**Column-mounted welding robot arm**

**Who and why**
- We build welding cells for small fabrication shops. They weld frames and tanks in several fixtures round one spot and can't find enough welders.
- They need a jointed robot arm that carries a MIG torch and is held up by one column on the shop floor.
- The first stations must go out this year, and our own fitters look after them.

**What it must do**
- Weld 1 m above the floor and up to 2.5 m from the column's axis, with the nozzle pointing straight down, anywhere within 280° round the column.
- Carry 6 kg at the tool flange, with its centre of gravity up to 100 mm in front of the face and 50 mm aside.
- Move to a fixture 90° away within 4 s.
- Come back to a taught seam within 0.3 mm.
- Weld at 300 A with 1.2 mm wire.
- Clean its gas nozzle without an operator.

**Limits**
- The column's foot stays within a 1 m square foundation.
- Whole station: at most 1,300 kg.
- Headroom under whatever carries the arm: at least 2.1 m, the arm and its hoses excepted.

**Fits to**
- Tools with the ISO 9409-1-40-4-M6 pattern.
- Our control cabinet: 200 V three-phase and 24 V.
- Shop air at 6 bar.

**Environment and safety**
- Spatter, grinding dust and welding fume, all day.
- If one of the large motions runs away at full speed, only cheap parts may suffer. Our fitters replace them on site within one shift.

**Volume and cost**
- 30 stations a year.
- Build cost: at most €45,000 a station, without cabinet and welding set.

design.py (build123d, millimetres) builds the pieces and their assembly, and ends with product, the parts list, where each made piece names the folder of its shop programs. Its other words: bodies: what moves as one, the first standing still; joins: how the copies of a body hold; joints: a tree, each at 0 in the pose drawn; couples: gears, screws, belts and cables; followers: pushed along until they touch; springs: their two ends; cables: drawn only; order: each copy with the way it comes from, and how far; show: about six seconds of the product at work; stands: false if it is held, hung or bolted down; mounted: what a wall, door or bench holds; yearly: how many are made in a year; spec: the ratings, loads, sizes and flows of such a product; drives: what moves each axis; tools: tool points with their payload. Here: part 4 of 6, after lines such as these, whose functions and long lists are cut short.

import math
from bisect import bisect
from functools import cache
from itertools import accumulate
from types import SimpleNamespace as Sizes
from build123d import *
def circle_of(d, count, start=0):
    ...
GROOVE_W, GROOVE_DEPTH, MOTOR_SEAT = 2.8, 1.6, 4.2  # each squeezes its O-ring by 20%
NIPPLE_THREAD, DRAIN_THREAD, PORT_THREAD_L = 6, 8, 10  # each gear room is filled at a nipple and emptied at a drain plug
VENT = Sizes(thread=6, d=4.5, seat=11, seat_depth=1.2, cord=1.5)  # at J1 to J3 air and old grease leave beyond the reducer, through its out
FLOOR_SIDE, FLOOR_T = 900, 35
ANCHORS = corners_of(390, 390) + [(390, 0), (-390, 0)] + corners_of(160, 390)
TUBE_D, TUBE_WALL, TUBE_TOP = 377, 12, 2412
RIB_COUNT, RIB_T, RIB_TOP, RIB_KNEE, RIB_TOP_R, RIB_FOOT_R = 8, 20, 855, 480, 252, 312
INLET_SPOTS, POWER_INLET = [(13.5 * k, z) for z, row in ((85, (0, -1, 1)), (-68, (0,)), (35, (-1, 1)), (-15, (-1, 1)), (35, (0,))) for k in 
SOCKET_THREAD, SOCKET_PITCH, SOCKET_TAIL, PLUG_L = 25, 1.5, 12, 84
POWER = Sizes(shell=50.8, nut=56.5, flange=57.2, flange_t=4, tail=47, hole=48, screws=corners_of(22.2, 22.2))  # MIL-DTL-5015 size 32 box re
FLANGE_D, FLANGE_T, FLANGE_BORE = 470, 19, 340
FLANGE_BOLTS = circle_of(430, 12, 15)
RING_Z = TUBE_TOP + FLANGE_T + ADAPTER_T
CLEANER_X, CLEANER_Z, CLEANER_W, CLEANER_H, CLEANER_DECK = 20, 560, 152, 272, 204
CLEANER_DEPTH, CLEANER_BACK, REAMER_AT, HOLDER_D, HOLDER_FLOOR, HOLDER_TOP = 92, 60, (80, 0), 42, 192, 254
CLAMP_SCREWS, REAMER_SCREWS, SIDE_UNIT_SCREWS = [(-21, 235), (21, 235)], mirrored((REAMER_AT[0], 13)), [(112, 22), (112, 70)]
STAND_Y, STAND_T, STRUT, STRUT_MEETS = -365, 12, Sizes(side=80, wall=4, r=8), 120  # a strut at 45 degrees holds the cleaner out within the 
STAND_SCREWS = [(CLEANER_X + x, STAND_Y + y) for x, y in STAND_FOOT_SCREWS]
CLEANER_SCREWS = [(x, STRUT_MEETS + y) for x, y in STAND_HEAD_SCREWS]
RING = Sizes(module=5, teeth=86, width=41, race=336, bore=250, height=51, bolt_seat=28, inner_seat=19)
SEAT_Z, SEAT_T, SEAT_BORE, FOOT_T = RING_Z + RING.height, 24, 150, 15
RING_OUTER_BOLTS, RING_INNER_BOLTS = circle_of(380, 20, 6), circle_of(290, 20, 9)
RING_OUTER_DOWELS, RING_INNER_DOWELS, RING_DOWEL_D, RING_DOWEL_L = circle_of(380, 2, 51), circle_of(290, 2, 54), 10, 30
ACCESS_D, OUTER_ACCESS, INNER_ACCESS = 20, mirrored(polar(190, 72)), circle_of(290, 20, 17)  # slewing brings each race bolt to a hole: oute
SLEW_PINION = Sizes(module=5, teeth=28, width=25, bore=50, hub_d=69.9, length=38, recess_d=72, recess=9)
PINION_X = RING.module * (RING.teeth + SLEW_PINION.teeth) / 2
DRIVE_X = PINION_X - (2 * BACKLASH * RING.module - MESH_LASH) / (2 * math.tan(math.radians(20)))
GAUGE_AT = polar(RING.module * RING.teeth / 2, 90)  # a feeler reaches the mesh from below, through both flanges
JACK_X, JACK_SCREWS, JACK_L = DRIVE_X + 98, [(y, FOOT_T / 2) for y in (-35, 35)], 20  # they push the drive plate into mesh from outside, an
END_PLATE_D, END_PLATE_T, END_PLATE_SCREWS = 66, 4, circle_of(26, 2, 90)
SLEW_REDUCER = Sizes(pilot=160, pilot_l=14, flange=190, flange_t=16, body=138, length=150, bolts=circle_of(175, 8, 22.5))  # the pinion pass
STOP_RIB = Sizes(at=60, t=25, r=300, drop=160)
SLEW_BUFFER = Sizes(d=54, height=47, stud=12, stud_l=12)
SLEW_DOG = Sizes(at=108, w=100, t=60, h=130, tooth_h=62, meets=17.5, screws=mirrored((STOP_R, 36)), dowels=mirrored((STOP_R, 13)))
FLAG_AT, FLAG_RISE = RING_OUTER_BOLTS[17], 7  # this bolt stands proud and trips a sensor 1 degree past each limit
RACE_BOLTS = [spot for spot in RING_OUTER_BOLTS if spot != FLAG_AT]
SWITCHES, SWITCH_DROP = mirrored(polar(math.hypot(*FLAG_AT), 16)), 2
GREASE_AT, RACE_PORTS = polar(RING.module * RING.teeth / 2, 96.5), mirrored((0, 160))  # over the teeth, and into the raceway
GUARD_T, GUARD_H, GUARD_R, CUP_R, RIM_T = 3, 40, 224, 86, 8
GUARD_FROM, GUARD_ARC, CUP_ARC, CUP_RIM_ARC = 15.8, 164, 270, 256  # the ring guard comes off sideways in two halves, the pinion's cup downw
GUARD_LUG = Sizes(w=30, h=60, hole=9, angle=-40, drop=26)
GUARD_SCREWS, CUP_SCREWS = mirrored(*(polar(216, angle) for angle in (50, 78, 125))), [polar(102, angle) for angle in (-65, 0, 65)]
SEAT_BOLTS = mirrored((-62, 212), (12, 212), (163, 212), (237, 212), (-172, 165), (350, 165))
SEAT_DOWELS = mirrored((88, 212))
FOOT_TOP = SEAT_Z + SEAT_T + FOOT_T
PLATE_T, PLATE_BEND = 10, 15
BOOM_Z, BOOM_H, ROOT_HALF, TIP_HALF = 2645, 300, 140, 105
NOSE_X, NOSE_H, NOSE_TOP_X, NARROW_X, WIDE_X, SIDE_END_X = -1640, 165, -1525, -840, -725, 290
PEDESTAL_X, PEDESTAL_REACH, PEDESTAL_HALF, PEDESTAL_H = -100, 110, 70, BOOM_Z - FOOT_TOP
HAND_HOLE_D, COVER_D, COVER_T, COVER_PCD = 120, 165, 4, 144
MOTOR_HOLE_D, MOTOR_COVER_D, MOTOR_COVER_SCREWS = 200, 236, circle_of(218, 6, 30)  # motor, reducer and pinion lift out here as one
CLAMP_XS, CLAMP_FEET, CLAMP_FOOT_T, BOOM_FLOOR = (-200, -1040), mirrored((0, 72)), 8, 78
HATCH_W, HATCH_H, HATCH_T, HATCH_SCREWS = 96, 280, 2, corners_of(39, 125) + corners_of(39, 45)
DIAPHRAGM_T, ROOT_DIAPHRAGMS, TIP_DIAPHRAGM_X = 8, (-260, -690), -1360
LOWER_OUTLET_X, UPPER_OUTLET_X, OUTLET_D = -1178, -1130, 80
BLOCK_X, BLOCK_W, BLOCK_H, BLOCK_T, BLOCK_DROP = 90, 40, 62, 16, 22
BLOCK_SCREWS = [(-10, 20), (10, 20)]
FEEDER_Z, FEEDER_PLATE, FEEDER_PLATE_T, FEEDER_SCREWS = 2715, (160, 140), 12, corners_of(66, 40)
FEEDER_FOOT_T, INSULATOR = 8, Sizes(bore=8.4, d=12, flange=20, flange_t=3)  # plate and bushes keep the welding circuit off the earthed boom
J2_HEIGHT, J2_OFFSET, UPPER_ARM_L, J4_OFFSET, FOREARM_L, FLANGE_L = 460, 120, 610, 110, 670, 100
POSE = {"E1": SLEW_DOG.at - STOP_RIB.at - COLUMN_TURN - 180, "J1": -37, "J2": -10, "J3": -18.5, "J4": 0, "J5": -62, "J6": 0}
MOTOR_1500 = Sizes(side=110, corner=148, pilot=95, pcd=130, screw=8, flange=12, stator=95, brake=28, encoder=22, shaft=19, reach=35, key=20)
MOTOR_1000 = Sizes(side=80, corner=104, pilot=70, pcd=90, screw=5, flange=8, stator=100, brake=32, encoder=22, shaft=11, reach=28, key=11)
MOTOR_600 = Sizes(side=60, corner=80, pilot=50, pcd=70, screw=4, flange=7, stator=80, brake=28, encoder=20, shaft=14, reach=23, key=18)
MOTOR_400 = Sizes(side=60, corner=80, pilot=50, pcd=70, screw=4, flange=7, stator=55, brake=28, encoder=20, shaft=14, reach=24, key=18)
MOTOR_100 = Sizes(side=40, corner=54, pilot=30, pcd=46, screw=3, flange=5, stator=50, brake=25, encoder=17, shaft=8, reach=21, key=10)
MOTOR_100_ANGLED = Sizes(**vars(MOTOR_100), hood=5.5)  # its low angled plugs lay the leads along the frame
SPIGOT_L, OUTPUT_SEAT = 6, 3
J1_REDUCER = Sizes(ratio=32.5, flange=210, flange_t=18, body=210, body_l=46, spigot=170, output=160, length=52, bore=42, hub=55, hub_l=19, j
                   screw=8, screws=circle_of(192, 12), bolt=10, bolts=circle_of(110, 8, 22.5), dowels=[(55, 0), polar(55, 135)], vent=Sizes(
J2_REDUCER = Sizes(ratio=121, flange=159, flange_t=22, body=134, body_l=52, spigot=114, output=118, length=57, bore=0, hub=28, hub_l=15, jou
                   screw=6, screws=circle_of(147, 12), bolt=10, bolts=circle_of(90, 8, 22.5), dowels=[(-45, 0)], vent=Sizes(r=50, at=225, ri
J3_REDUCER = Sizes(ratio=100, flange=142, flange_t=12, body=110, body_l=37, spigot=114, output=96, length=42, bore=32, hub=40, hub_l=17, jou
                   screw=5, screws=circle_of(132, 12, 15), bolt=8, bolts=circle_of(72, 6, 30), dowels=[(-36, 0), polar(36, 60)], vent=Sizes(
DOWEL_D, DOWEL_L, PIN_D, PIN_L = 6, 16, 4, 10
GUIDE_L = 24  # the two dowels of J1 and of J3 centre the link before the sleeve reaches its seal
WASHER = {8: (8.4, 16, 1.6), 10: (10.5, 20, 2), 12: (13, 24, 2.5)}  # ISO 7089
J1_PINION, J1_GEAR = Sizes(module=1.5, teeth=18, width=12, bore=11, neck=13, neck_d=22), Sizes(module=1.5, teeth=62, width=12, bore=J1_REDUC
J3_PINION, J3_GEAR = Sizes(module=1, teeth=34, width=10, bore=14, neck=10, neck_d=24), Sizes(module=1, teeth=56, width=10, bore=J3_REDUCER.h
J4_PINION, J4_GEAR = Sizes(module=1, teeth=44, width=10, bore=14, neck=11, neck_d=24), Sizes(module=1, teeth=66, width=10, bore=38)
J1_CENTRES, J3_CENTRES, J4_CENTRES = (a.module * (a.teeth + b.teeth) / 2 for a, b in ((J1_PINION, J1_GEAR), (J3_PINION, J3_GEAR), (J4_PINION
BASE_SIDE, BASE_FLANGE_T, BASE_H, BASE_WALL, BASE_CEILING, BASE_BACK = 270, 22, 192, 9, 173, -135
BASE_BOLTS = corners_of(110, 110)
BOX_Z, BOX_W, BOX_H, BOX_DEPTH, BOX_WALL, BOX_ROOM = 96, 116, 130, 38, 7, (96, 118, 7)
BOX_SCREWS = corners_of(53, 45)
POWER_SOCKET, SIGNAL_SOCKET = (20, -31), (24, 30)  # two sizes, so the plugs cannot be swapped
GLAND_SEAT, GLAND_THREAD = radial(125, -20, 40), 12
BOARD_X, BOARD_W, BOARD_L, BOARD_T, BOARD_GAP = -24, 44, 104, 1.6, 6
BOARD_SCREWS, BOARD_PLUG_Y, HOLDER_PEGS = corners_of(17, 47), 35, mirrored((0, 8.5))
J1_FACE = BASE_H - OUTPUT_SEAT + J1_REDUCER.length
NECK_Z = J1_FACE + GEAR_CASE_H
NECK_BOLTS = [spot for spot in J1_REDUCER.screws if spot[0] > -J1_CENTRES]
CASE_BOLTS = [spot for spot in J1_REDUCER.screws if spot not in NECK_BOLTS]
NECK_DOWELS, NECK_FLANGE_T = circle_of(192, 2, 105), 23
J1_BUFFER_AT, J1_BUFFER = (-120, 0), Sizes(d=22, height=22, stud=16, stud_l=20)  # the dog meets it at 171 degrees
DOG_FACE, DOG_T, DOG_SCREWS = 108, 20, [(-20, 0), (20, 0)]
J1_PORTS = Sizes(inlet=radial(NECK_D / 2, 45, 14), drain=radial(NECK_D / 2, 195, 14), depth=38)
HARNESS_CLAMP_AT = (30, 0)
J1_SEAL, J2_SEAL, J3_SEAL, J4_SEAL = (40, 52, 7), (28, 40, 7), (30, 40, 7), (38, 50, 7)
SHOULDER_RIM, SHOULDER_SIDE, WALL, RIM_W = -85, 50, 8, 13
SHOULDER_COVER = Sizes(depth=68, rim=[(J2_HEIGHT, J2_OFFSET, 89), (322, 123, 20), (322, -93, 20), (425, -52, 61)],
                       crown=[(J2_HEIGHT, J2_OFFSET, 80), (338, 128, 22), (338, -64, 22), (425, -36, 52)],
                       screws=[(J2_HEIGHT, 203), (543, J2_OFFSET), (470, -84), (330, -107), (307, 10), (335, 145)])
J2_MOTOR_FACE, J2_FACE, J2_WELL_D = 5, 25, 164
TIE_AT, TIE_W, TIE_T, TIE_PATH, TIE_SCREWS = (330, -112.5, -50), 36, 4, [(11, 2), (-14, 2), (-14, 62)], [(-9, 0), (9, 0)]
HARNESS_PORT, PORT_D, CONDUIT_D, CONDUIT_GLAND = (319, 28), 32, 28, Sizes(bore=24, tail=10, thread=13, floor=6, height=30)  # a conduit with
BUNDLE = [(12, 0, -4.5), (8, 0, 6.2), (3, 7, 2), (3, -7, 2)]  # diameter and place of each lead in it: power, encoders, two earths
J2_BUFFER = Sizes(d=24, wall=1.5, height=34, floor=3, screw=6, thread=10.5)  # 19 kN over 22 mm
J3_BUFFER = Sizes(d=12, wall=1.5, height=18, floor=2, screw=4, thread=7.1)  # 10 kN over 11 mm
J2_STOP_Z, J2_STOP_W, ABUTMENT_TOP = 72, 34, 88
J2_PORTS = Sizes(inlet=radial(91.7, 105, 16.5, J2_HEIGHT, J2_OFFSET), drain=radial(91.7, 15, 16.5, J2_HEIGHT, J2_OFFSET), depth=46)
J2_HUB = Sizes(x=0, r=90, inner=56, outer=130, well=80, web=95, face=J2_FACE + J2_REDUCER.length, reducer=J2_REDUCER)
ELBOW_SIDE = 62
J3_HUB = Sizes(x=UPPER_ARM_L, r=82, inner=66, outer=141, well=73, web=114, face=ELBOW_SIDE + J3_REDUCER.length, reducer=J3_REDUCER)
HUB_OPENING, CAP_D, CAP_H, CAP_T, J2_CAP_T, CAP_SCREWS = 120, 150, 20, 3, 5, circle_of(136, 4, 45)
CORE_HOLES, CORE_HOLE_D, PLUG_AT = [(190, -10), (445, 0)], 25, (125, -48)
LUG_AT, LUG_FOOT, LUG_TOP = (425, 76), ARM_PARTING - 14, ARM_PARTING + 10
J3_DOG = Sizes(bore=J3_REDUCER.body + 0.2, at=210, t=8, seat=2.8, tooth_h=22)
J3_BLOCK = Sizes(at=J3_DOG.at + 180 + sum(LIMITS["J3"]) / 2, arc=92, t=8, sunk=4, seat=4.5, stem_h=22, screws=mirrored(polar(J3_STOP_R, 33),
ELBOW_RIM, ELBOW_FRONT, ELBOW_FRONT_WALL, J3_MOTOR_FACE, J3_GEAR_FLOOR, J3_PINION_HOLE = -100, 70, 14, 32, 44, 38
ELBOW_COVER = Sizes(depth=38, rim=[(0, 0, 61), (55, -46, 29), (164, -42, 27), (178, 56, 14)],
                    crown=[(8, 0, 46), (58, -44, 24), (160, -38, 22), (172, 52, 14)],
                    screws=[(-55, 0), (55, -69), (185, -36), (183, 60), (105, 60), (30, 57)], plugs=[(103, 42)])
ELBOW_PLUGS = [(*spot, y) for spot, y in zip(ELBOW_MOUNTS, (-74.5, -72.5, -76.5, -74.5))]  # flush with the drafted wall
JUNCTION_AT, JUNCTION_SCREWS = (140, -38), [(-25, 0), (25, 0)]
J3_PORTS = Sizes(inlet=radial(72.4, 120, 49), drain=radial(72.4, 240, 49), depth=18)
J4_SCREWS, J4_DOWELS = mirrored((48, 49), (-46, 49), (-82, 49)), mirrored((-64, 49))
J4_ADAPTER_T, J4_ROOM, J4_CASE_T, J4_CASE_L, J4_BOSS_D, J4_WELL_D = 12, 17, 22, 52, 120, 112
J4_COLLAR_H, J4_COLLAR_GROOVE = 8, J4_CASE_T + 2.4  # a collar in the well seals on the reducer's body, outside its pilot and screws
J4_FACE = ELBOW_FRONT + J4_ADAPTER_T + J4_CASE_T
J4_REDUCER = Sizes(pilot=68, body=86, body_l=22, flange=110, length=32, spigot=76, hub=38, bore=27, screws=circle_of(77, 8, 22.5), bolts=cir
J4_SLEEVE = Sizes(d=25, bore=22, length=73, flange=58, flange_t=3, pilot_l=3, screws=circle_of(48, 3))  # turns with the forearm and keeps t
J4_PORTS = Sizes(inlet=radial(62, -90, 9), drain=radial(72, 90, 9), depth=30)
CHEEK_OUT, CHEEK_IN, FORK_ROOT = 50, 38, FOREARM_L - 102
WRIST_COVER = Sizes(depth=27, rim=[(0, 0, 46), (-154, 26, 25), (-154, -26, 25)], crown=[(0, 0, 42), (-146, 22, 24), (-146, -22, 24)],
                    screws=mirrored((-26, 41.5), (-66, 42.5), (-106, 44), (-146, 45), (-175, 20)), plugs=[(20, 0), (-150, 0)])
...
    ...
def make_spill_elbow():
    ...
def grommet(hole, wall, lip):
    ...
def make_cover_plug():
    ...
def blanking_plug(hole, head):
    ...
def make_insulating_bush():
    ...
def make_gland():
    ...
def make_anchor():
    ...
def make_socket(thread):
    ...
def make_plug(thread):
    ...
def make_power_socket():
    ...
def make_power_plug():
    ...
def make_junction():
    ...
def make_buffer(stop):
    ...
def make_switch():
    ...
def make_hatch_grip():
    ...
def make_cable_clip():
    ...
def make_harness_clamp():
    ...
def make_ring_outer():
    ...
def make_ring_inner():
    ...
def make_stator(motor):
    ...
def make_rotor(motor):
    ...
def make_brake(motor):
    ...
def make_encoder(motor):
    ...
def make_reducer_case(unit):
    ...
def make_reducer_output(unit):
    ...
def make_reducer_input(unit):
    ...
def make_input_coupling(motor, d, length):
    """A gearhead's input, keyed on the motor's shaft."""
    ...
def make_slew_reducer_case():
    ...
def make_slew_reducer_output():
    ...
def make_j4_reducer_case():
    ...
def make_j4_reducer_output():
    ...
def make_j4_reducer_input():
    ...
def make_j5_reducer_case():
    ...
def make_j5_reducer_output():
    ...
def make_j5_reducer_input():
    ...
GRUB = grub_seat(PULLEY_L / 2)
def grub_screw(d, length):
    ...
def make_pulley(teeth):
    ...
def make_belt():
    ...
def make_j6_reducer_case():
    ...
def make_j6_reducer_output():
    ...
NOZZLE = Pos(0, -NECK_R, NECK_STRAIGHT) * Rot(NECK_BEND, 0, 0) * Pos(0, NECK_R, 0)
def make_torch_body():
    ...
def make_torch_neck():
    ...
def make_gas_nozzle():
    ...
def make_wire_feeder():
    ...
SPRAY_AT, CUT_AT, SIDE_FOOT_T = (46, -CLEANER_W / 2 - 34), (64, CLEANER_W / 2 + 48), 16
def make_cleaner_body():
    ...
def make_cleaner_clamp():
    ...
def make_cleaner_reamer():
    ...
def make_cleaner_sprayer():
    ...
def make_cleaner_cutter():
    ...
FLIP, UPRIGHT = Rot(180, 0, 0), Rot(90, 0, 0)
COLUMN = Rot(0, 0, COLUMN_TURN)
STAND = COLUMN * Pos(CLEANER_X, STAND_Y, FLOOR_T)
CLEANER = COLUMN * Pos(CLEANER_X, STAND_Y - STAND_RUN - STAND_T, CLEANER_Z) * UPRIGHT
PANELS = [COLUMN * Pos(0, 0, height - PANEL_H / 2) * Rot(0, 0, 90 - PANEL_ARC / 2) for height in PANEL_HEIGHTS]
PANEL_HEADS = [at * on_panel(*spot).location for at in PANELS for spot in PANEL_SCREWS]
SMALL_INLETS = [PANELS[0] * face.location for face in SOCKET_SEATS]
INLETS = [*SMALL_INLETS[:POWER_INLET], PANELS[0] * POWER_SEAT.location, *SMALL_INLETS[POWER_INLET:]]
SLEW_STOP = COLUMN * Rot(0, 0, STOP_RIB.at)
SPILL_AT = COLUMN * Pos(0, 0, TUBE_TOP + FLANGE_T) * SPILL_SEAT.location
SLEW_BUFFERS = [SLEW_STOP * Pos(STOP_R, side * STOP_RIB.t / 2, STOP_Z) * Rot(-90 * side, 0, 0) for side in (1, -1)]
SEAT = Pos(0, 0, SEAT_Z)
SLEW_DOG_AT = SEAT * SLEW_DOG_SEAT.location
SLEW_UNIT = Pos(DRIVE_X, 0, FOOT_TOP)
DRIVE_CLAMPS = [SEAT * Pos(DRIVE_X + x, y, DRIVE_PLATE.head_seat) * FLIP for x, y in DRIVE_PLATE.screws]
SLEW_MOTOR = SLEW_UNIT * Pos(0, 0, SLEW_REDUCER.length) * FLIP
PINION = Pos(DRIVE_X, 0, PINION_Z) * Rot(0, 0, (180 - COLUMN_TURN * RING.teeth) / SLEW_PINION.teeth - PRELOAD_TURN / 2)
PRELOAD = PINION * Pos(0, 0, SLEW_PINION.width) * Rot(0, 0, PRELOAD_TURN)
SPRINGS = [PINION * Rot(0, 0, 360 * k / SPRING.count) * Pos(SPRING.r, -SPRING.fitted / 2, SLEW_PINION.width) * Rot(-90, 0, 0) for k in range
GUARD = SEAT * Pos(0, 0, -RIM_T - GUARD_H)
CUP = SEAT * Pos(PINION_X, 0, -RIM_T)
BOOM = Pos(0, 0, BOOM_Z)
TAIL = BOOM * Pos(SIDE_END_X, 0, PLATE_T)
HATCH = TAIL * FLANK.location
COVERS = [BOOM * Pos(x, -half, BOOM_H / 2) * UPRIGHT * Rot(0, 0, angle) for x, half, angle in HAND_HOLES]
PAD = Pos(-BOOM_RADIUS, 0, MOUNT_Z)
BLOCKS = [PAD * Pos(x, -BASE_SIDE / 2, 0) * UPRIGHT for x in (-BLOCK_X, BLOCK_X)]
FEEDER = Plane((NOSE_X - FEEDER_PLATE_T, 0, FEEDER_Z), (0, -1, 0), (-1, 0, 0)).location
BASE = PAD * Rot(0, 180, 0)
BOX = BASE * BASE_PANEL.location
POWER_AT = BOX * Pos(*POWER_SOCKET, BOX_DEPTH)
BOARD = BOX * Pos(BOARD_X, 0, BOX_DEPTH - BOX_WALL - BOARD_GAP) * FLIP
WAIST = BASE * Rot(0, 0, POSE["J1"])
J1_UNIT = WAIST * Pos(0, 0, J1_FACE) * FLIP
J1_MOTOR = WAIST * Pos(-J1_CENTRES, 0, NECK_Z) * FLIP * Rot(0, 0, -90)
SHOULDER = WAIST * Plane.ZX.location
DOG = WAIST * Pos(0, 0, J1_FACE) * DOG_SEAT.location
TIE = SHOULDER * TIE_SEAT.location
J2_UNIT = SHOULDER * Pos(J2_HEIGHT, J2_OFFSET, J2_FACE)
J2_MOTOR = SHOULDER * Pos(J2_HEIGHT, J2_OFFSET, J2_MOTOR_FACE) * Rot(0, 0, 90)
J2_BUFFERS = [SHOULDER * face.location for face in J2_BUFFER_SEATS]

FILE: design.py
UPPER = SHOULDER * J2_CENTRE.location * Rot(0, 0, POSE["J2"])
UPPER_END = UPPER * Pos(UPPER_ARM_L, 0, 0)
CLIP = UPPER * Pos(*LUG_AT, LUG_TOP)
J3_STOP = UPPER * J3_BLOCK_SEAT.location
J3_BUFFERS = [J3_STOP * face.location for face in J3_BUFFER_SEATS]
ELBOW = UPPER_END * Rot(0, 0, POSE["J3"])
J3_UNIT = ELBOW * Pos(0, 0, ELBOW_SIDE)
J3_MOTOR = ELBOW * Pos(J3_CENTRES, 0, J3_MOTOR_FACE) * Rot(0, 0, 180)
J3_ROTOR = J3_MOTOR * Rot(0, 0, 180 / J3_PINION.teeth)
JUNCTION = ELBOW * Pos(*JUNCTION_AT, ELBOW_SIDE - WALL)
J4_AXIS = ELBOW * J4_CENTRE.location
J4_UNIT = J4_AXIS * Pos(0, 0, J4_FACE)
J4_MOTOR = J4_AXIS * Pos(-J4_CENTRES, 0, ELBOW_FRONT) * Rot(0, 0, -90)
J4_ROTOR = J4_MOTOR * Rot(0, 0, 180 / J4_PINION.teeth)
ROLL = J4_UNIT * Rot(0, 0, POSE["J4"])
J4_SLEEVE_AT = ROLL * Pos(0, 0, J4_REDUCER.length + 3)
FOREARM = J4_AXIS * Rot(0, 0, POSE["J4"]) * Plane.ZX.location
BELT_SIDE = FOREARM * WRIST_CENTRE.location * Pos(0, 0, CHEEK_OUT)
CABLE_SIDE = FOREARM * WRIST_CENTRE.location * FLIP * Pos(0, 0, CHEEK_OUT)
J5_PLATE_AT = BELT_SIDE * Pos(-BELT_CENTRES, 0, 0)
J5_MOTOR = J5_PLATE_AT * Rot(0, 0, 90)
WRIST = FOREARM * Pos(FOREARM_L, 0, 0) * Rot(0, POSE["J5"], 0) * Plane.YZ.location
WRIST_ACROSS = WRIST * Plane.YZ.location
J6_MOTOR = WRIST * Pos(0, 0, J6_REDUCER.motor_face) * Rot(0, 0, -90)
FLANGE = WRIST * Rot(0, 0, POSE["J6"])
TORCH = FLANGE * COLLAR.location
EARTHS = [COLUMN * Pos(*FLOOR_EARTH, FLOOR_T), SEAT * Pos(*SEAT_EARTH, SEAT_T), WAIST * Pos(*NECK_EARTH, NECK_Z), UPPER * Pos(*HUB_EARTH, J2_HUB.web),
          PANELS[0] * on_panel(*PANEL_EARTH).location]
GLAND = BASE * GLAND_SEAT.location
GEAR_ROOMS = [(WAIST * Pos(0, 0, J1_FACE), J1_PORTS), (SHOULDER, J2_PORTS), (ELBOW, J3_PORTS), (J4_AXIS * Pos(0, 0, ELBOW_FRONT + J4_ADAPTER_T), J4_PORTS)]
NIPPLES = [at * ports.inlet.location for at, ports in GEAR_ROOMS]
DRAINS = [at * ports.drain.location for at, ports in GEAR_ROOMS]
OUTPUTS = [(J1_REDUCER, BASE * J1_OUTPUT.location), (J2_REDUCER, UPPER * Pos(0, 0, J2_HUB.face)), (J3_REDUCER, UPPER_END * Pos(0, 0, J3_HUB.face))]
VENTS = [at * vent_mouth(unit, Plane.XY).location for unit, at in OUTPUTS]

if __name__ == "__main__":
    assembly = Compound(children=[
        COLUMN * make_floor_plate(),  # Floor plate-1
        COLUMN * Pos(0, 0, FLOOR_T) * make_column_tube(),  # Column tube-1
        *[COLUMN * Rot(0, 0, 360 * (k + 0.5) / RIB_COUNT) * Pos(TUBE_D / 2, RIB_T / 2, FLOOR_T) * UPRIGHT * make_foot_rib() for k in range(RIB_COUNT)],  # Foot rib
        COLUMN * Pos(0, 0, TUBE_TOP) * make_column_flange(),  # Column flange-1
        SLEW_STOP * Pos(0, STOP_RIB.t / 2, TUBE_TOP) * UPRIGHT * make_stop_rib(),  # Stop rib-1
        *[at * FLIP * make_buffer(SLEW_BUFFER) for at in SLEW_BUFFERS],  # Slew buffer
        COLUMN * Pos(*GAUGE_AT, TUBE_TOP) * blanking_plug(ACCESS_D, 28),  # Gauge plug-1
        *[COLUMN * Pos(*spot, 0) * make_anchor() for spot in ANCHORS],  # Anchor
        PANELS[0] * make_inlet_panel(),  # Inlet panel-1
        PANELS[1] * make_column_cover(),  # Column cover-1
        *[at * cap_screw(6, 16) for at in PANEL_HEADS],  # Panel screw
        *[at * make_socket(SOCKET_THREAD) for at in SMALL_INLETS],  # Inlet socket
        INLETS[POWER_INLET] * make_power_socket(),  # Power inlet-1
        *[INLETS[POWER_INLET] * Pos(*spot, POWER.flange_t) * cap_screw(4, 10) for spot in POWER.screws],  # Power inlet screw
        STAND * make_stand_foot(),  # Stand foot-1
        STAND * Plane((0, 0, STAND_T), (0, -1, 1), (-1, 0, 0)).location * make_cleaner_stand(),  # Cleaner stand-1
        CLEANER * Pos(0, STRUT_MEETS, -STAND_T) * make_stand_head(),  # Stand head-1
        *[COLUMN * Pos(*spot, FLOOR_T + STAND_T) * cap_screw(10, 30) for spot in STAND_SCREWS],  # Stand screw
        CLEANER * make_cleaner_body(),  # Cleaner body-1
        CLEANER * make_cleaner_clamp(),  # Cleaner clamp-1
        CLEANER * make_cleaner_reamer(),  # Cleaner reamer-1
        CLEANER * make_cleaner_sprayer(),  # Cleaner sprayer-1
        CLEANER * make_cleaner_cutter(),  # Cleaner cutter-1
        *[CLEANER * Pos(*spot, CLEANER_BACK - 30) * FLIP * cap_screw(5, 40) for spot in CLAMP_SCREWS],  # Nozzle holder screw
        *[CLEANER * Plane.ZX.location * Pos(*spot, 0) * FLIP * cap_screw(6, 25) for spot in REAMER_SCREWS],  # Reamer screw
        *[CLEANER * Plane.YZ.location * Pos(*spot, -CLEANER_W / 2 - SIDE_FOOT_T) * FLIP * cap_screw(6, 30) for spot in SIDE_UNIT_SCREWS],  # Sprayer screw
        *[CLEANER * Plane.YZ.location * Pos(*spot, CLEANER_W / 2 + SIDE_FOOT_T) * cap_screw(6, 30) for spot in SIDE_UNIT_SCREWS],  # Cutter screw
        *[CLEANER * Pos(*spot, -STAND_T) * FLIP * cap_screw(8, 25) for spot in CLEANER_SCREWS],  # Cleaner screw
        COLUMN * Pos(0, 0, TUBE_TOP + FLANGE_T) * make_adapter_flange(),  # Adapter flange-1
        SPILL_AT * make_spill_elbow(),  # Spill elbow-1
        *[COLUMN * Pos(*spot, TUBE_TOP) * FLIP * cap_screw(16, 40) for spot in FLANGE_BOLTS],  # Flange bolt
        COLUMN * Pos(0, 0, RING_Z) * make_ring_outer(),  # Slewing ring gear-1
        *[COLUMN * Pos(*spot, RING_Z + RING.bolt_seat) * cap_screw(12, 50) for spot in RACE_BOLTS],  # Outer race bolt
        *[COLUMN * Pos(*spot, RING_Z - RING_DOWEL_L / 2) * dowel(RING_DOWEL_D, RING_DOWEL_L) for spot in RING_OUTER_DOWELS],  # Outer race dowel
        SEAT * make_seat_plate(),  # Seat plate-1
        Pos(0, 0, RING_Z) * make_ring_inner(),  # Slewing inner ring-1
        *[Pos(*spot, RING_Z + RING.inner_seat) * FLIP * cap_screw(12, 50) for spot in RING_INNER_BOLTS],  # Inner race bolt
        *[SEAT * Pos(*spot, -RING_DOWEL_L / 2) * dowel(RING_DOWEL_D, RING_DOWEL_L) for spot in RING_INNER_DOWELS],  # Inner race dowel
        SLEW_DOG_AT * make_slew_dog(),  # Slew dog-1
        *[SLEW_DOG_AT * Pos(*spot, -15) * dowel(12, 30) for spot in SLEW_DOG.dowels],  # Slew dog dowel
        *[SLEW_DOG_AT * Pos(*spot, SEAT_T + FOOT_T) * cap_screw(16, 65) for spot in SLEW_DOG.screws],  # Slew dog screw
        *[SEAT * Pos(*spot, 0) * make_switch() for spot in SWITCHES],  # Overtravel sensor
        SEAT * Pos(DRIVE_X, 0, SEAT_T) * make_drive_plate(),  # Drive plate-1
        *[at * ring(*WASHER[12]) for at in DRIVE_CLAMPS],  # Drive plate washer
        *[at * Pos(0, 0, WASHER[12][2]) * cap_screw(12, 25) for at in DRIVE_CLAMPS],  # Drive plate screw
        *[SEAT * Pos(0, 0, SEAT_T) * JACK_SEAT.location * Pos(*spot, JACK_L) * grub_screw(8, JACK_L) for spot in JACK_SCREWS],  # Jack screw
        SLEW_UNIT * make_slew_reducer_case(),  # E1 reducer case-1
        PINION * make_slew_reducer_output(),  # E1 reducer output-1
        SLEW_MOTOR * make_input_coupling(MOTOR_1500, 40, 53.95),  # E1 reducer input-1
        *[SLEW_UNIT * Pos(*spot, SLEW_REDUCER.flange_t) * cap_screw(8, 30) for spot in SLEW_REDUCER.bolts],  # E1 case screw
        PINION * make_slew_pinion(),  # Slew pinion-1
        PRELOAD * make_preload_gear(),  # Preload gear-1
        *[at * make_preload_spring() for at in SPRINGS],  # Preload spring
        PINION * Pos(0, 0, SLEW_PINION.length) * make_pinion_collar(),  # Pinion collar-1
        PINION * Pos(0, 0, SLEW_PINION.recess - END_PLATE_T) * make_pinion_end_plate(),  # Pinion end plate-1
        *[PINION * Pos(*spot, SLEW_PINION.recess - END_PLATE_T) * FLIP * button_screw(8, 20) for spot in END_PLATE_SCREWS],  # End plate screw
        SLEW_MOTOR * make_stator(MOTOR_1500),  # E1 stator-1
        SLEW_MOTOR * make_rotor(MOTOR_1500),  # E1 rotor-1
        SLEW_MOTOR * make_brake(MOTOR_1500),  # E1 brake-1
        SLEW_MOTOR * make_encoder(MOTOR_1500),  # E1 encoder-1
        *[SLEW_MOTOR * Pos(*spot, -MOTOR_1500.flange) * FLIP * cap_screw(8, 25) for spot in motor_screws(MOTOR_1500)],  # E1 motor screw
        *[SEAT * at * make_guard_rim() for at in (Pos(0, 0, -RIM_T), FLIP)],  # Guard rim
        *[GUARD * Rot(0, 0, angle) * make_ring_guard() for angle in (GUARD_FROM, -GUARD_FROM - GUARD_ARC)],  # Ring guard
        CUP * make_cup_rim(),  # Cup rim-1
        *[CUP * Pos(*spot, 0) * FLIP * button_screw(6, 16) for spot in CUP_SCREWS],  # Cup screw
        GUARD * Pos(PINION_X, 0, 0) * Rot(0, 0, -CUP_ARC / 2) * make_pinion_guard(),  # Pinion guard-1
        GUARD * Pos(PINION_X, 0, -GUARD_T) * make_guard_bottom(),  # Guard bottom-1
        GUARD * Pos(PINION_X, 0, -GUARD_LUG.drop) * Rot(0, 0, GUARD_LUG.angle) * Pos(CUP_R + GUARD_T, GUARD_T / 2, 0) * UPRIGHT * make_guard_lug(),  # Guard lug-1
        *[SEAT * Pos(*spot, SEAT_T) * cap_screw(6, 30) for spot in GUARD_SCREWS],  # Guard screw
        SEAT * Pos(0, 0, SEAT_T) * make_foot_plate(),  # Foot plate-1
        *[SEAT * Pos(*spot, SEAT_T - 16) * dowel(12, 30) for spot in SEAT_DOWELS],  # Seat dowel
        *[SEAT * Pos(*spot, SEAT_T + FOOT_T) * cap_screw(16, 35) for spot in SEAT_BOLTS],  # Seat bolt
        *[SEAT * Pos(*spot, SEAT_T + FOOT_T) * FLIP * blanking_plug(ACCESS_D, 28) for spot in OUTER_ACCESS],  # Access plug
        BOOM * make_boom_near_side(),  # Boom near side-1
        BOOM * make_boom_far_side(),  # Boom far side-1
        BOOM * make_boom_bottom(),  # Boom bottom-1
        BOOM * UPRIGHT * make_boom_top(),  # Boom top-1
        *[Pos(x, 0, FOOT_TOP) * Rot(0, 0, angle) * make_pedestal_end() for x, angle in ((PEDESTAL_X, 180), (SIDE_END_X, 0))],  # Pedestal end
        BOOM * Pos(SIDE_END_X, 0, 0) * make_tail_floor(),  # Tail floor-1
        TAIL * make_tail_wall(),  # Tail wall-1
        *[BOOM * Pos(x, 0, BOOM_H / 2) * Plane.YZ.location * make_root_diaphragm() for x in ROOT_DIAPHRAGMS],  # Root diaphragm
        BOOM * Pos(TIP_DIAPHRAGM_X, 0, BOOM_H / 2) * Plane.YZ.location * make_tip_diaphragm(),  # Tip diaphragm-1
        PAD * make_robot_pad(),  # Robot pad-1
        *[at * make_stop_block() for at in BLOCKS],  # Stop block
        *[at * Pos(*spot, BLOCK_T - 9) * cap_screw(8, 16) for at in BLOCKS for spot in BLOCK_SCREWS],  # Block screw
        *[at * make_round_cover() for at in COVERS],  # Round cover
        *[at * Pos(*spot, COVER_T) * cap_screw(6, 12) for at in COVERS for spot in circle_of(COVER_PCD, 3)],  # Round cover screw
        HATCH * make_tail_hatch(),  # Tail hatch-1
        *[HATCH * Pos(*spot, HATCH_T) * button_screw(5, 10) for spot in HATCH_SCREWS],  # Hatch screw
        HATCH * Pos(*HATCH_KNOB, HATCH_T) * make_hatch_grip(),  # Hatch grip-1
        HATCH * Pos(*HATCH_KNOB, 0) * FLIP * button_screw(5, 10),  # Grip screw-1
        *[BOOM * Pos(x, 0, z) * grommet(OUTLET_D, PLATE_T, 8) for x, z in ((LOWER_OUTLET_X, 0), (UPPER_OUTLET_X, BOOM_H - PLATE_T))],  # Boom grommet
        FEEDER * Pos(0, 0, -FEEDER_PLATE_T) * make_feeder_plate(),  # Feeder plate-1
        FEEDER * make_wire_feeder(),  # Wire feeder-1
        *[FEEDER * Pos(*spot, FEEDER_FOOT_T) * make_insulating_bush() for spot in FEEDER_SCREWS],  # Insulating bush
        *[FEEDER * Pos(*spot, FEEDER_FOOT_T + INSULATOR.flange_t) * ring(*WASHER[8]) for spot in FEEDER_SCREWS],  # Feeder washer
        *[FEEDER * Pos(*spot, FEEDER_FOOT_T + INSULATOR.flange_t + WASHER[8][2]) * cap_screw(8, 35) for spot in FEEDER_SCREWS],  # Feeder screw
        BASE * make_base(),  # Base-1
        *[BASE * Pos(*spot, BASE_FLANGE_T) * cap_screw(16, 45) for spot in BASE_BOLTS],  # Base bolt
        BOX * make_connector_box(),  # Connector box-1
        *[BOX * Pos(*spot, BOX_DEPTH) * cap_screw(4, 50) for spot in BOX_SCREWS],  # Box screw
        BOX * Pos(*SIGNAL_SOCKET, BOX_DEPTH) * make_socket(SOCKET_THREAD),  # Base socket-1
        BOX * Pos(*SIGNAL_SOCKET, BOX_DEPTH) * make_plug(SOCKET_THREAD),  # Base plug-1
        POWER_AT * make_power_socket(),  # Power socket-1
        *[POWER_AT * Pos(*spot, POWER.flange_t) * cap_screw(4, 10) for spot in POWER.screws],  # Power socket screw
        POWER_AT * make_power_plug(),  # Power plug-1
        GLAND * make_gland(),  # Base gland-1
        BOARD * make_battery_board(),  # Battery board-1
        *[BOARD * Pos(*spot, -BOARD_GAP) * ring(3.2, 6, BOARD_GAP) for spot in BOARD_SCREWS],  # Board spacer
        *[BOARD * Pos(*spot, BOARD_T) * cap_screw(3, 12) for spot in BOARD_SCREWS],  # Board screw
        SHOULDER * make_shoulder(),  # Shoulder-1
        J1_UNIT * make_reducer_case(J1_REDUCER),  # J1 reducer case-1
        BASE * Pos(0, 0, J1_FACE) * FLIP * make_reducer_output(J1_REDUCER),  # J1 reducer output-1
        J1_UNIT * make_reducer_input(J1_REDUCER),  # J1 reducer input-1
        J1_UNIT * Pos(0, 0, -3.5) * o_ring(J1_REDUCER.spigot - 1.2),  # J1 O-ring-1
        *[J1_UNIT * Pos(*spot, J1_REDUCER.flange_t) * cap_screw(8, 70) for spot in NECK_BOLTS],  # J1 case screw
        *[J1_UNIT * Pos(*spot, J1_REDUCER.flange_t) * cap_screw(8, 35) for spot in CASE_BOLTS],  # J1 short screw
        *[BASE * Pos(*spot, BASE_CEILING) * FLIP * cap_screw(10, 35) for spot in J1_REDUCER.bolts],  # J1 output bolt
        *[BASE * J1_OUTPUT.location * Pos(*spot, -DOWEL_L / 2) * dowel(DOWEL_D, GUIDE_L) for spot in J1_REDUCER.dowels],  # J1 dowel
        BASE * Pos(0, 0, BASE_H - OUTPUT_SEAT - J1_SEAL[2]) * oil_seal(*J1_SEAL),  # J1 oil seal-1
        WAIST * Pos(0, 0, J1_FACE) * make_j1_gear_case(),  # J1 gear case-1
        WAIST * Pos(0, 0, NECK_Z) * FLIP * make_j1_sleeve(),  # J1 sleeve-1
        J1_UNIT * Pos(0, 0, -J1_REDUCER.hub_l) * make_j1_gear(),  # J1 gear-1
        J1_MOTOR * Pos(0, 0, MOTOR_1000.reach - J1_PINION.width) * make_j1_pinion(),  # J1 pinion-1
        J1_MOTOR * make_stator(MOTOR_1000),  # J1 stator-1
        J1_MOTOR * make_rotor(MOTOR_1000),  # J1 rotor-1
        J1_MOTOR * make_brake(MOTOR_1000),  # J1 brake-1
        J1_MOTOR * make_encoder(MOTOR_1000),  # J1 encoder-1
        *[J1_MOTOR * Pos(*spot, -MOTOR_1000.flange) * FLIP * cap_screw(5, 16) for spot in motor_screws(MOTOR_1000)],  # J1 motor screw
        WAIST * Pos(0, 0, NECK_Z) * make_harness_clamp(),  # Harness clamp-1
        *[WAIST * Pos(*spot, NECK_Z + 3) * cap_screw(5, 10) for spot in [HARNESS_CLAMP_AT]],  # Harness clamp screw
        DOG * make_j1_stop_dog(),  # J1 stop dog-1
        *[DOG * Pos(*spot, DOG_T) * cap_screw(12, 40) for spot in DOG_SCREWS],  # Dog screw
        BASE * Pos(*J1_BUFFER_AT, BASE_H) * FLIP * make_buffer(J1_BUFFER),  # J1 buffer-1
        SHOULDER * Pos(TIE_AT) * FLIP * make_tie_bracket(),  # Tie bracket-1
        *[TIE * Pos(*spot, TIE_T) * button_screw(5, 10) for spot in TIE_SCREWS],  # Tie bracket screw
        *[WAIST * Pos(*spot, NECK_Z - DOWEL_L / 2) * dowel(6, 16) for spot in NECK_DOWELS],  # Neck dowel
        SHOULDER * Pos(0, 0, SHOULDER_RIM) * make_shoulder_cover(),  # Shoulder cover-1
        *[SHOULDER * Pos(*spot, SHOULDER_RIM - COVER_SEAT) * FLIP * cap_screw(4, 10) for spot in SHOULDER_COVER.screws],  # Shoulder cover screw
        SHOULDER * Pos(*HARNESS_PORT, ABUTMENT_TOP) * conduit_gland(),  # Shoulder gland-1
        *[at * make_j2_buffer() for at in J2_BUFFERS],  # J2 buffer
        *[at * Pos(0, 0, J2_BUFFER.floor) * cap_screw(6, 12) for at in J2_BUFFERS],  # J2 buffer screw
        UPPER * make_upper_arm(),  # Upper arm-1
        J2_UNIT * make_reducer_case(J2_REDUCER),  # J2 reducer case-1
        UPPER * Pos(0, 0, J2_FACE) * make_reducer_output(J2_REDUCER),  # J2 reducer output-1
        J2_UNIT * Rot(0, 0, 90) * make_reducer_input(J2_REDUCER),  # J2 reducer input-1
        J2_UNIT * Pos(0, 0, -3.5) * o_ring(J2_REDUCER.spigot - 1.2),  # J2 O-ring-1
        *[J2_UNIT * Pos(*spot, J2_REDUCER.flange_t) * cap_screw(6, 35) for spot in J2_REDUCER.screws],  # J2 case screw
        J2_UNIT * Pos(0, 0, -SPIGOT_L - 1 - J2_SEAL[2]) * oil_seal(*J2_SEAL),  # J2 oil seal-1
        J2_MOTOR * make_stator(MOTOR_1500),  # J2 stator-1
        J2_MOTOR * make_rotor(MOTOR_1500),  # J2 rotor-1
        J2_MOTOR * make_brake(MOTOR_1500),  # J2 brake-1
        J2_MOTOR * make_encoder(MOTOR_1500),  # J2 encoder-1
        *[J2_MOTOR * Pos(*spot, -MOTOR_1500.flange) * FLIP * cap_screw(8, 30) for spot in motor_screws(MOTOR_1500)],  # J2 motor screw
        *[UPPER * Pos(*spot, J2_HUB.web) * ring(*WASHER[10]) for spot in J2_REDUCER.bolts],  # J2 washer
        *[UPPER * Pos(*spot, J2_HUB.web + WASHER[10][2]) * cap_screw(10, 30) for spot in J2_REDUCER.bolts],  # J2 output bolt
        *[UPPER * Pos(*spot, J2_HUB.face - DOWEL_L / 2) * dowel(6, 16) for spot in J2_REDUCER.dowels],  # J2 dowel
        UPPER * Pos(0, 0, J2_HUB.outer) * make_j2_cap(),  # J2 cap-1
        *[UPPER * Pos(*spot, J2_HUB.outer + J2_CAP_T) * button_screw(4, 10) for spot in CAP_SCREWS],  # J2 cap screw

        *[UPPER_END * Pos(*spot, J3_HUB.web) * ring(*WASHER[8]) for spot in J3_REDUCER.bolts],  # J3 washer
        *[UPPER_END * Pos(*spot, J3_HUB.web + WASHER[8][2]) * cap_screw(8, 25) for spot in J3_REDUCER.bolts],  # J3 output bolt
        J3_STOP * make_j3_stop_block(),  # J3 stop block-1
        *[J3_STOP * Pos(*spot, J3_BLOCK.seat) * button_screw(6, 16) for spot in J3_BLOCK.screws],  # J3 block screw
        *[at * make_j3_buffer() for at in J3_BUFFERS],  # J3 buffer
        *[at * Pos(0, 0, J3_BUFFER.floor) * cap_screw(4, 8) for at in J3_BUFFERS],  # J3 buffer screw
        *[UPPER_END * Pos(*spot, J3_HUB.face - DOWEL_L / 2) * dowel(DOWEL_D, GUIDE_L) for spot in J3_REDUCER.dowels],  # J3 dowel
        UPPER_END * Pos(0, 0, J3_HUB.outer) * make_j3_cap(),  # J3 cap-1
        *[UPPER_END * Pos(*spot, J3_HUB.outer + CAP_T) * button_screw(4, 8) for spot in CAP_SCREWS],  # J3 cap screw
        UPPER * Pos(0, 0, J2_HUB.outer + CAP_H) * conduit_gland(BUNDLE),  # Cap gland-1
        UPPER * Pos(*PLUG_AT, J2_HUB.inner) * blanking_plug(CORE_HOLE_D, 34),  # Core plug-1
        CLIP * make_cable_clip(),  # Cable clip-1
        CLIP * Pos(0, 0, 3) * cap_screw(8, 20),  # Clip screw-1
        UPPER_END * Pos(0, 0, J3_HUB.face + J3_SEAL[2]) * FLIP * oil_seal(*J3_SEAL),  # J3 oil seal-1
        ELBOW * make_elbow_casing(),  # Elbow casing-1
        J3_UNIT * make_reducer_case(J3_REDUCER),  # J3 reducer case-1
        UPPER_END * Pos(0, 0, ELBOW_SIDE) * make_reducer_output(J3_REDUCER),  # J3 reducer output-1
        J3_UNIT * make_reducer_input(J3_REDUCER),  # J3 reducer input-1
        J3_UNIT * Pos(0, 0, -3.5) * o_ring(J3_REDUCER.spigot - 1.2),  # J3 O-ring-1
        *[J3_UNIT * Pos(*spot, J3_REDUCER.flange_t + J3_DOG.seat) * cap_screw(5, 30) for spot in J3_REDUCER.screws],  # J3 case screw
        J3_UNIT * Pos(0, 0, J3_REDUCER.flange_t) * make_j3_stop_dog(),  # J3 stop dog-1
        ELBOW * Pos(0, 0, J3_MOTOR_FACE) * make_j3_sleeve(),  # J3 sleeve-1
        J3_UNIT * Pos(0, 0, -J3_REDUCER.hub_l) * make_j3_gear(),  # J3 gear-1
        J3_ROTOR * Pos(0, 0, MOTOR_600.reach - J3_PINION.width) * make_j3_pinion(),  # J3 pinion-1
        J3_MOTOR * make_stator(MOTOR_600),  # J3 stator-1
        J3_ROTOR * make_rotor(MOTOR_600),  # J3 rotor-1
        J3_MOTOR * make_brake(MOTOR_600),  # J3 brake-1
        J3_MOTOR * make_encoder(MOTOR_600),  # J3 encoder-1
        *[J3_MOTOR * Pos(*spot, -MOTOR_600.flange) * FLIP * cap_screw(4, 14) for spot in motor_screws(MOTOR_600)],  # J3 motor screw
        JUNCTION * make_junction(),  # Junction-1
        *[JUNCTION * Pos(*spot, WALL) * button_screw(4, 16) for spot in JUNCTION_SCREWS],  # Junction screw
        ELBOW * Pos(0, 0, ELBOW_RIM) * make_elbow_cover(),  # Elbow cover-1
        *[ELBOW * Pos(*spot, ELBOW_RIM - COVER_SEAT) * FLIP * cap_screw(4, 10) for spot in ELBOW_COVER.screws],  # Elbow cover screw
        *[ELBOW * Pos(*spot, ELBOW_RIM - ELBOW_COVER.depth) * make_cover_plug() for spot in ELBOW_COVER.plugs],  # Elbow cover plug
        J4_AXIS * Pos(0, 0, ELBOW_FRONT) * make_j4_adapter(),  # J4 adapter-1
        J4_AXIS * Pos(0, 0, ELBOW_FRONT + J4_ADAPTER_T) * make_j4_gear_case(),  # J4 gear case-1
        J4_AXIS * Pos(0, 0, ELBOW_FRONT) * oil_seal(*J4_SEAL),  # J4 oil seal-1
        *[J4_AXIS * Pos(*spot, ELBOW_FRONT - 8) * dowel(6, 24) for spot in J4_DOWELS],  # J4 dowel
        *[J4_UNIT * Pos(*spot, 0) * cap_screw(6, 45) for spot in J4_SCREWS],  # Wrist unit screw
        FOREARM * make_forearm(),  # Forearm-1
        J4_UNIT * make_j4_reducer_case(),  # J4 reducer case-1
        ROLL * make_j4_reducer_output(),  # J4 reducer output-1
        J4_UNIT * make_j4_reducer_input(),  # J4 reducer input-1
        J4_SLEEVE_AT * FLIP * make_j4_sleeve(),  # J4 sleeve-1
        *[J4_SLEEVE_AT * Pos(*spot, J4_SLEEVE.flange_t) * cap_screw(3, 8) for spot in J4_SLEEVE.screws],  # J4 sleeve screw
        *[J4_UNIT * Pos(*spot, J4_ROOM - J4_CASE_T) * FLIP * cap_screw(4, 12) for spot in J4_REDUCER.screws],  # J4 case screw
        *[ROLL * Pos(*spot, J4_REDUCER.body_l) * FLIP * cap_screw(4, 20) for spot in J4_REDUCER.bolts],  # J4 output bolt
        J4_AXIS * Pos(0, 0, ELBOW_FRONT + MOTOR_400.reach - J4_GEAR.width) * make_j4_gear(),  # J4 gear-1
        J4_ROTOR * Pos(0, 0, MOTOR_400.reach - J4_PINION.width) * make_j4_pinion(),  # J4 pinion-1
        J4_MOTOR * make_stator(MOTOR_400),  # J4 stator-1
        J4_ROTOR * make_rotor(MOTOR_400),  # J4 rotor-1
        J4_MOTOR * make_brake(MOTOR_400),  # J4 brake-1
        J4_MOTOR * make_encoder(MOTOR_400),  # J4 encoder-1
        *[J4_MOTOR * Pos(*spot, -MOTOR_400.flange) * FLIP * cap_screw(4, 14) for spot in motor_screws(MOTOR_400)],  # J4 motor screw
        WRIST * make_wrist_housing(),  # Wrist housing-1
        BELT_SIDE * make_j5_reducer_case(),  # J5 reducer case-1
        WRIST_ACROSS * FLIP * Pos(0, 0, CHEEK_OUT) * make_j5_reducer_output(),  # J5 reducer output-1
        BELT_SIDE * make_j5_reducer_input(),  # J5 reducer input-1
        *[BELT_SIDE * Pos(*spot, J5_REDUCER.flange_t) * cap_screw(3, 16) for spot in J5_REDUCER.screws],  # J5 case screw
        *[WRIST_ACROSS * Pos(*spot, -WRIST_ROOM / 2) * cap_screw(4, 16) for spot in J5_REDUCER.bolts],  # J5 output bolt
        WRIST_ACROSS * Pos(*J5_REDUCER.dowel, -(WRIST_SIDE + PIN_L) / 2) * dowel(PIN_D, PIN_L),  # J5 dowel-1
        J5_PLATE_AT * make_j5_motor_plate(),  # J5 motor plate-1
        *[J5_PLATE_AT * Pos(*spot, J5_PLATE_T) * cap_screw(4, 8) for spot in J5_PLATE_SCREWS],  # J5 plate screw
        J5_MOTOR * make_stator(MOTOR_100),  # J5 stator-1
        J5_MOTOR * make_rotor(MOTOR_100),  # J5 rotor-1
        J5_MOTOR * make_brake(MOTOR_100),  # J5 brake-1
        J5_MOTOR * make_encoder(MOTOR_100),  # J5 encoder-1
        *[J5_MOTOR * Pos(*spot, -MOTOR_100.flange) * FLIP * cap_screw(3, 8) for spot in motor_screws(MOTOR_100)],  # J5 motor screw
        J5_MOTOR * Pos(0, 0, MOTOR_100.reach - PULLEY_L) * make_pulley(MOTOR_PULLEY),  # Motor pulley-1
        BELT_SIDE * Pos(0, 0, MOTOR_100.reach - PULLEY_L) * make_pulley(WRIST_PULLEY),  # Wrist pulley-1
        J5_MOTOR * Pos(0, 0, MOTOR_100.reach - PULLEY_L) * GRUB.offset(8).location * grub_screw(3, 4),  # Motor pulley screw-1
        BELT_SIDE * Pos(0, 0, MOTOR_100.reach - PULLEY_L) * GRUB.offset(8).location * grub_screw(3, 4),  # Wrist pulley screw-1
        BELT_SIDE * Pos(0, 0, MOTOR_100.reach - (PULLEY_L + BELT_W) / 2) * make_belt(),  # J5 belt-1
        CABLE_SIDE * FLIP * make_trunnion(),  # Trunnion-1
        *[CABLE_SIDE * Pos(*spot, TRUNNION.flange_t) * cap_screw(4, 12) for spot in TRUNNION.screws],  # Trunnion screw
        CABLE_SIDE * Pos(0, 0, -TRUNNION_END) * ring(WRIST_BEARING[0], 28.8, WRIST_BEARING[2]),  # Wrist bearing inner ring-1
        CABLE_SIDE * Pos(0, 0, -TRUNNION_END) * ring(29, *WRIST_BEARING[1:]),  # Wrist bearing outer ring-1
        *[at * make_wrist_cover() for at in (BELT_SIDE, CABLE_SIDE)],  # Wrist cover
        *[at * Pos(*spot, COVER_SEAT) * cap_screw(3, 10) for at in (BELT_SIDE, CABLE_SIDE) for spot in WRIST_COVER.screws],  # Wrist cover screw
        *[at * Pos(*spot, WRIST_COVER.depth) * FLIP * make_cover_plug() for at in (BELT_SIDE, CABLE_SIDE) for spot in WRIST_COVER.plugs],  # Wrist cover plug
        WRIST * Pos(0, 0, WRIST_BACK - WRIST_CAP_T) * make_wrist_cap(),  # Wrist cap-1
        *[WRIST * Pos(*spot, WRIST_BACK - WRIST_CAP_T) * FLIP * button_screw(4, 10) for spot in WRIST_SCREWS],  # Wrist cap screw
        FLANGE * make_tool_flange(),  # Tool flange-1
        WRIST * make_j6_reducer_case(),  # J6 reducer case-1
        FLANGE * make_j6_reducer_output(),  # J6 reducer output-1
        J6_MOTOR * make_input_coupling(MOTOR_100, 26, 36.5),  # J6 reducer input-1
        *[WRIST * Pos(*spot, WRIST_FRONT + J6_REDUCER.flange_t) * cap_screw(4, 14) for spot in WRIST_SCREWS],  # J6 case screw
        J6_MOTOR * make_stator(MOTOR_100),  # J6 stator-1
        J6_MOTOR * make_rotor(MOTOR_100),  # J6 rotor-1
        J6_MOTOR * make_brake(MOTOR_100_ANGLED),  # J6 brake-1
        J6_MOTOR * make_encoder(MOTOR_100_ANGLED),  # J6 encoder-1
        *[J6_MOTOR * Pos(*spot, -MOTOR_100.flange) * FLIP * cap_screw(3, 12) for spot in motor_screws(MOTOR_100)],  # J6 motor screw
        *[FLANGE * Pos(*spot, TOOL.floor) * cap_screw(4, 16) for spot in J6_REDUCER.bolts],  # J6 output bolt
        FLANGE * Pos(*J6_REDUCER.dowel, J6_REDUCER.face - PIN_L / 2) * dowel(PIN_D, PIN_L),  # J6 dowel-1
        *[FLANGE * Pos(*spot, FLANGE_L - DOWEL_L / 2) * dowel(6, 16) for spot in [TOOL.dowel]],  # Tool dowel
        FLANGE * make_torch_bracket(),  # Torch bracket-1
        *[FLANGE * Pos(*spot, BRACKET_TOP) * cap_screw(6, 20) for spot in TOOL.bolts],  # Bracket screw
        *[FLANGE * COLLAR_SIDE.location * Pos(*spot, -BRACKET_W / 2) * FLIP * cap_screw(5, 35) for spot in COLLAR_SCREWS],  # Collar screw
        FLANGE * COLLAR_SIDE.location * Pos(0, 0, BRACKET_W / 2 - PIN_L) * dowel(PIN_D, PIN_L),  # Torch key-1
        TORCH * make_torch_body(),  # Torch body-1
        TORCH * make_torch_neck(),  # Torch neck-1
        TORCH * NOZZLE * make_gas_nozzle(),  # Gas nozzle-1
        *[at * ring(6.4, 16, 2) for at in EARTHS],  # Earth lug
        *[at * Pos(0, 0, 2) * ring(6.4, 11, 0.7) for at in EARTHS],  # Earth washer
        *[at * Pos(0, 0, 2.7) * cap_screw(6, 10) for at in EARTHS],  # Earth screw
        COLUMN * Pos(*FLAG_AT, RING_Z + RING.bolt_seat) * ring(13, 19, FLAG_RISE),  # Flag spacer-1
        *[COLUMN * Pos(*spot, RING_Z + RING.bolt_seat + FLAG_RISE) * cap_screw(12, 55) for spot in [FLAG_AT]],  # Flag bolt
        *[SEAT * Pos(*spot, SEAT_T) * make_grease_nipple() for spot in [GREASE_AT, *RACE_PORTS]],  # Grease nipple
        *[at * make_grease_nipple() for at in NIPPLES],  # Joint nipple
        *[at * grub_screw(DRAIN_THREAD, 8) for at in DRAINS],  # Drain plug
        *[at * grub_screw(VENT.thread, 6) for at in VENTS],  # Vent plug
        *[at * Pos(*spot, VENT.seat_depth / 2) * o_ring(VENT.seat - VENT.cord, VENT.cord) for unit, at in OUTPUTS for spot in vent_spots(unit)],  # Vent O-ring
        BOOM * Pos(PINION_X, 0, BOOM_H) * make_motor_cover(),  # Motor cover-1
        *[BOOM * Pos(PINION_X, 0, BOOM_H) * Pos(*spot, COVER_T) * button_screw(6, 12) for spot in MOTOR_COVER_SCREWS],  # Motor cover screw
        *[BOOM * Pos(x, 0, PLATE_T) * make_line_clamp() for x in CLAMP_XS],  # Cable clamp
        *[BOOM * Pos(x, 0, PLATE_T) * Pos(*spot, CLAMP_FOOT_T) * cap_screw(6, 16) for x in CLAMP_XS for spot in CLAMP_FEET],  # Cable clamp screw
        BASE * Pos(0, 0, BASE_H - OUTPUT_SEAT - GROOVE_DEPTH / 2) * o_ring(J1_SEAL[1] + GROOVE_W),  # J1 face O-ring-1
        UPPER_END * Pos(0, 0, J3_HUB.face + GROOVE_DEPTH / 2) * o_ring(J3_SEAL[1] + GROOVE_W),  # J3 face O-ring-1
        J4_AXIS * Pos(0, 0, ELBOW_FRONT + J4_ADAPTER_T + GROOVE_DEPTH / 2) * make_j4_o_ring(),  # J4 O-ring-1
        J4_UNIT * Pos(0, 0, J4_COLLAR_GROOVE - J4_CASE_T + GROOVE_W / 2) * o_ring(J4_REDUCER.body + GROOVE_DEPTH),  # J4 body O-ring-1
        J1_MOTOR * Pos(0, 0, MOTOR_SEAT - 0.6) * o_ring(MOTOR_1000.pilot - 1.5, 1.5),  # J1 motor O-ring-1
        J1_MOTOR * grub_seat(3 + J1_PINION.neck / 2).offset(J1_PINION.bore / 2 + 4).location * grub_screw(3, 4),  # J1 pinion screw-1
        J3_MOTOR * Pos(0, 0, MOTOR_SEAT - 0.6) * o_ring(MOTOR_600.pilot - 1.5, 1.5),  # J3 motor O-ring-1
        J3_ROTOR * grub_seat(3 + J3_PINION.neck / 2).offset(J3_PINION.bore / 2 + 4).location * grub_screw(3, 4),  # J3 pinion screw-1
        J4_MOTOR * Pos(0, 0, MOTOR_SEAT - 0.6) * o_ring(MOTOR_400.pilot - 1.5, 1.5),  # J4 motor O-ring-1
        J4_ROTOR * grub_seat(3 + J4_PINION.neck / 2).offset(J4_PINION.bore / 2 + 4).location * grub_screw(3, 4),  # J4 pinion screw-1
        *[ELBOW * Plane.ZX.location * Pos(spot) * FLIP * grub_screw(8, 8) for spot in ELBOW_PLUGS],  # Elbow plug
    ])


# ---------------------------------------------------------------- the product

STEEL, GEAR_STEEL, CAST, WROUGHT, DUCTILE = "mild steel S235", "alloy steel 42CrMo4", "aluminium A356", "aluminium 6061-T6", "aluminium 6063-T6"
YELLOW, BLUE, BLACK = "#e6b800 paint", "#0a66c2 paint", "black paint"
CLEANING_STATION = "pneumatic torch cleaning station 24 V, 6 bar"
SLEWING_RING = "sealed crossed-roller slewing bearing, raceway 336, hardened and ground outer gear module 5 x 86"
E1_GEARING = "E1 cycloidal reducer 121:1, 412 N m, with motor flange and keyed shaft"
E1_SERVO = "E1 AC servo motor 200 V 1.5 kW 4.8 N m 9 A with thermal protector, 24 V brake and absolute encoder"
SIGNAL_CONNECTOR = "keyed circular signal connector M25, 23 poles, 60 V 5 A"
POWER_CONNECTOR = "keyed circular power connector MIL-DTL-5015 32-7, 35 poles, 250 V: 7 of 23 A for J1, J2 and earth, 28 of 13 A"
J1_GEARING = "J1 hollow cycloidal reducer 32.5:1, 490 N m, with main bearing"
J1_SERVO = "J1 AC servo motor 200 V 1 kW 3.2 N m 5.7 A with oil-tight shaft, thermal protector, 24 V brake and absolute encoder"
J2_GEARING = "J2 cycloidal reducer 121:1, 412 N m, with main bearing"
J2_SERVO = "J2 AC servo motor 200 V 1.5 kW 4.8 N m 9 A with thermal protector, 24 V brake and absolute encoder"
J3_GEARING = "J3 hollow strain wave reducer size 32, 100:1, 178 N m, with crossed-roller bearing"
J3_SERVO = "J3 AC servo motor 200 V 600 W 1.9 N m 4 A with oil-tight shaft, thermal protector, 24 V brake and absolute encoder"
J4_GEARING = "J4 hollow strain wave reducer size 25, 50:1, 39 N m, with crossed-roller bearing"
J4_SERVO = "J4 AC servo motor 200 V 400 W 1.3 N m 2.6 A with oil-tight shaft, thermal protector, 24 V brake and absolute encoder"
J5_GEARING = "J5 flat strain wave reducer size 17, 50:1, 16 N m, with crossed-roller bearing"
J5_SERVO = "J5 AC servo motor 200 V 100 W 0.32 N m 1.1 A with thermal protector, 24 V brake and absolute encoder"
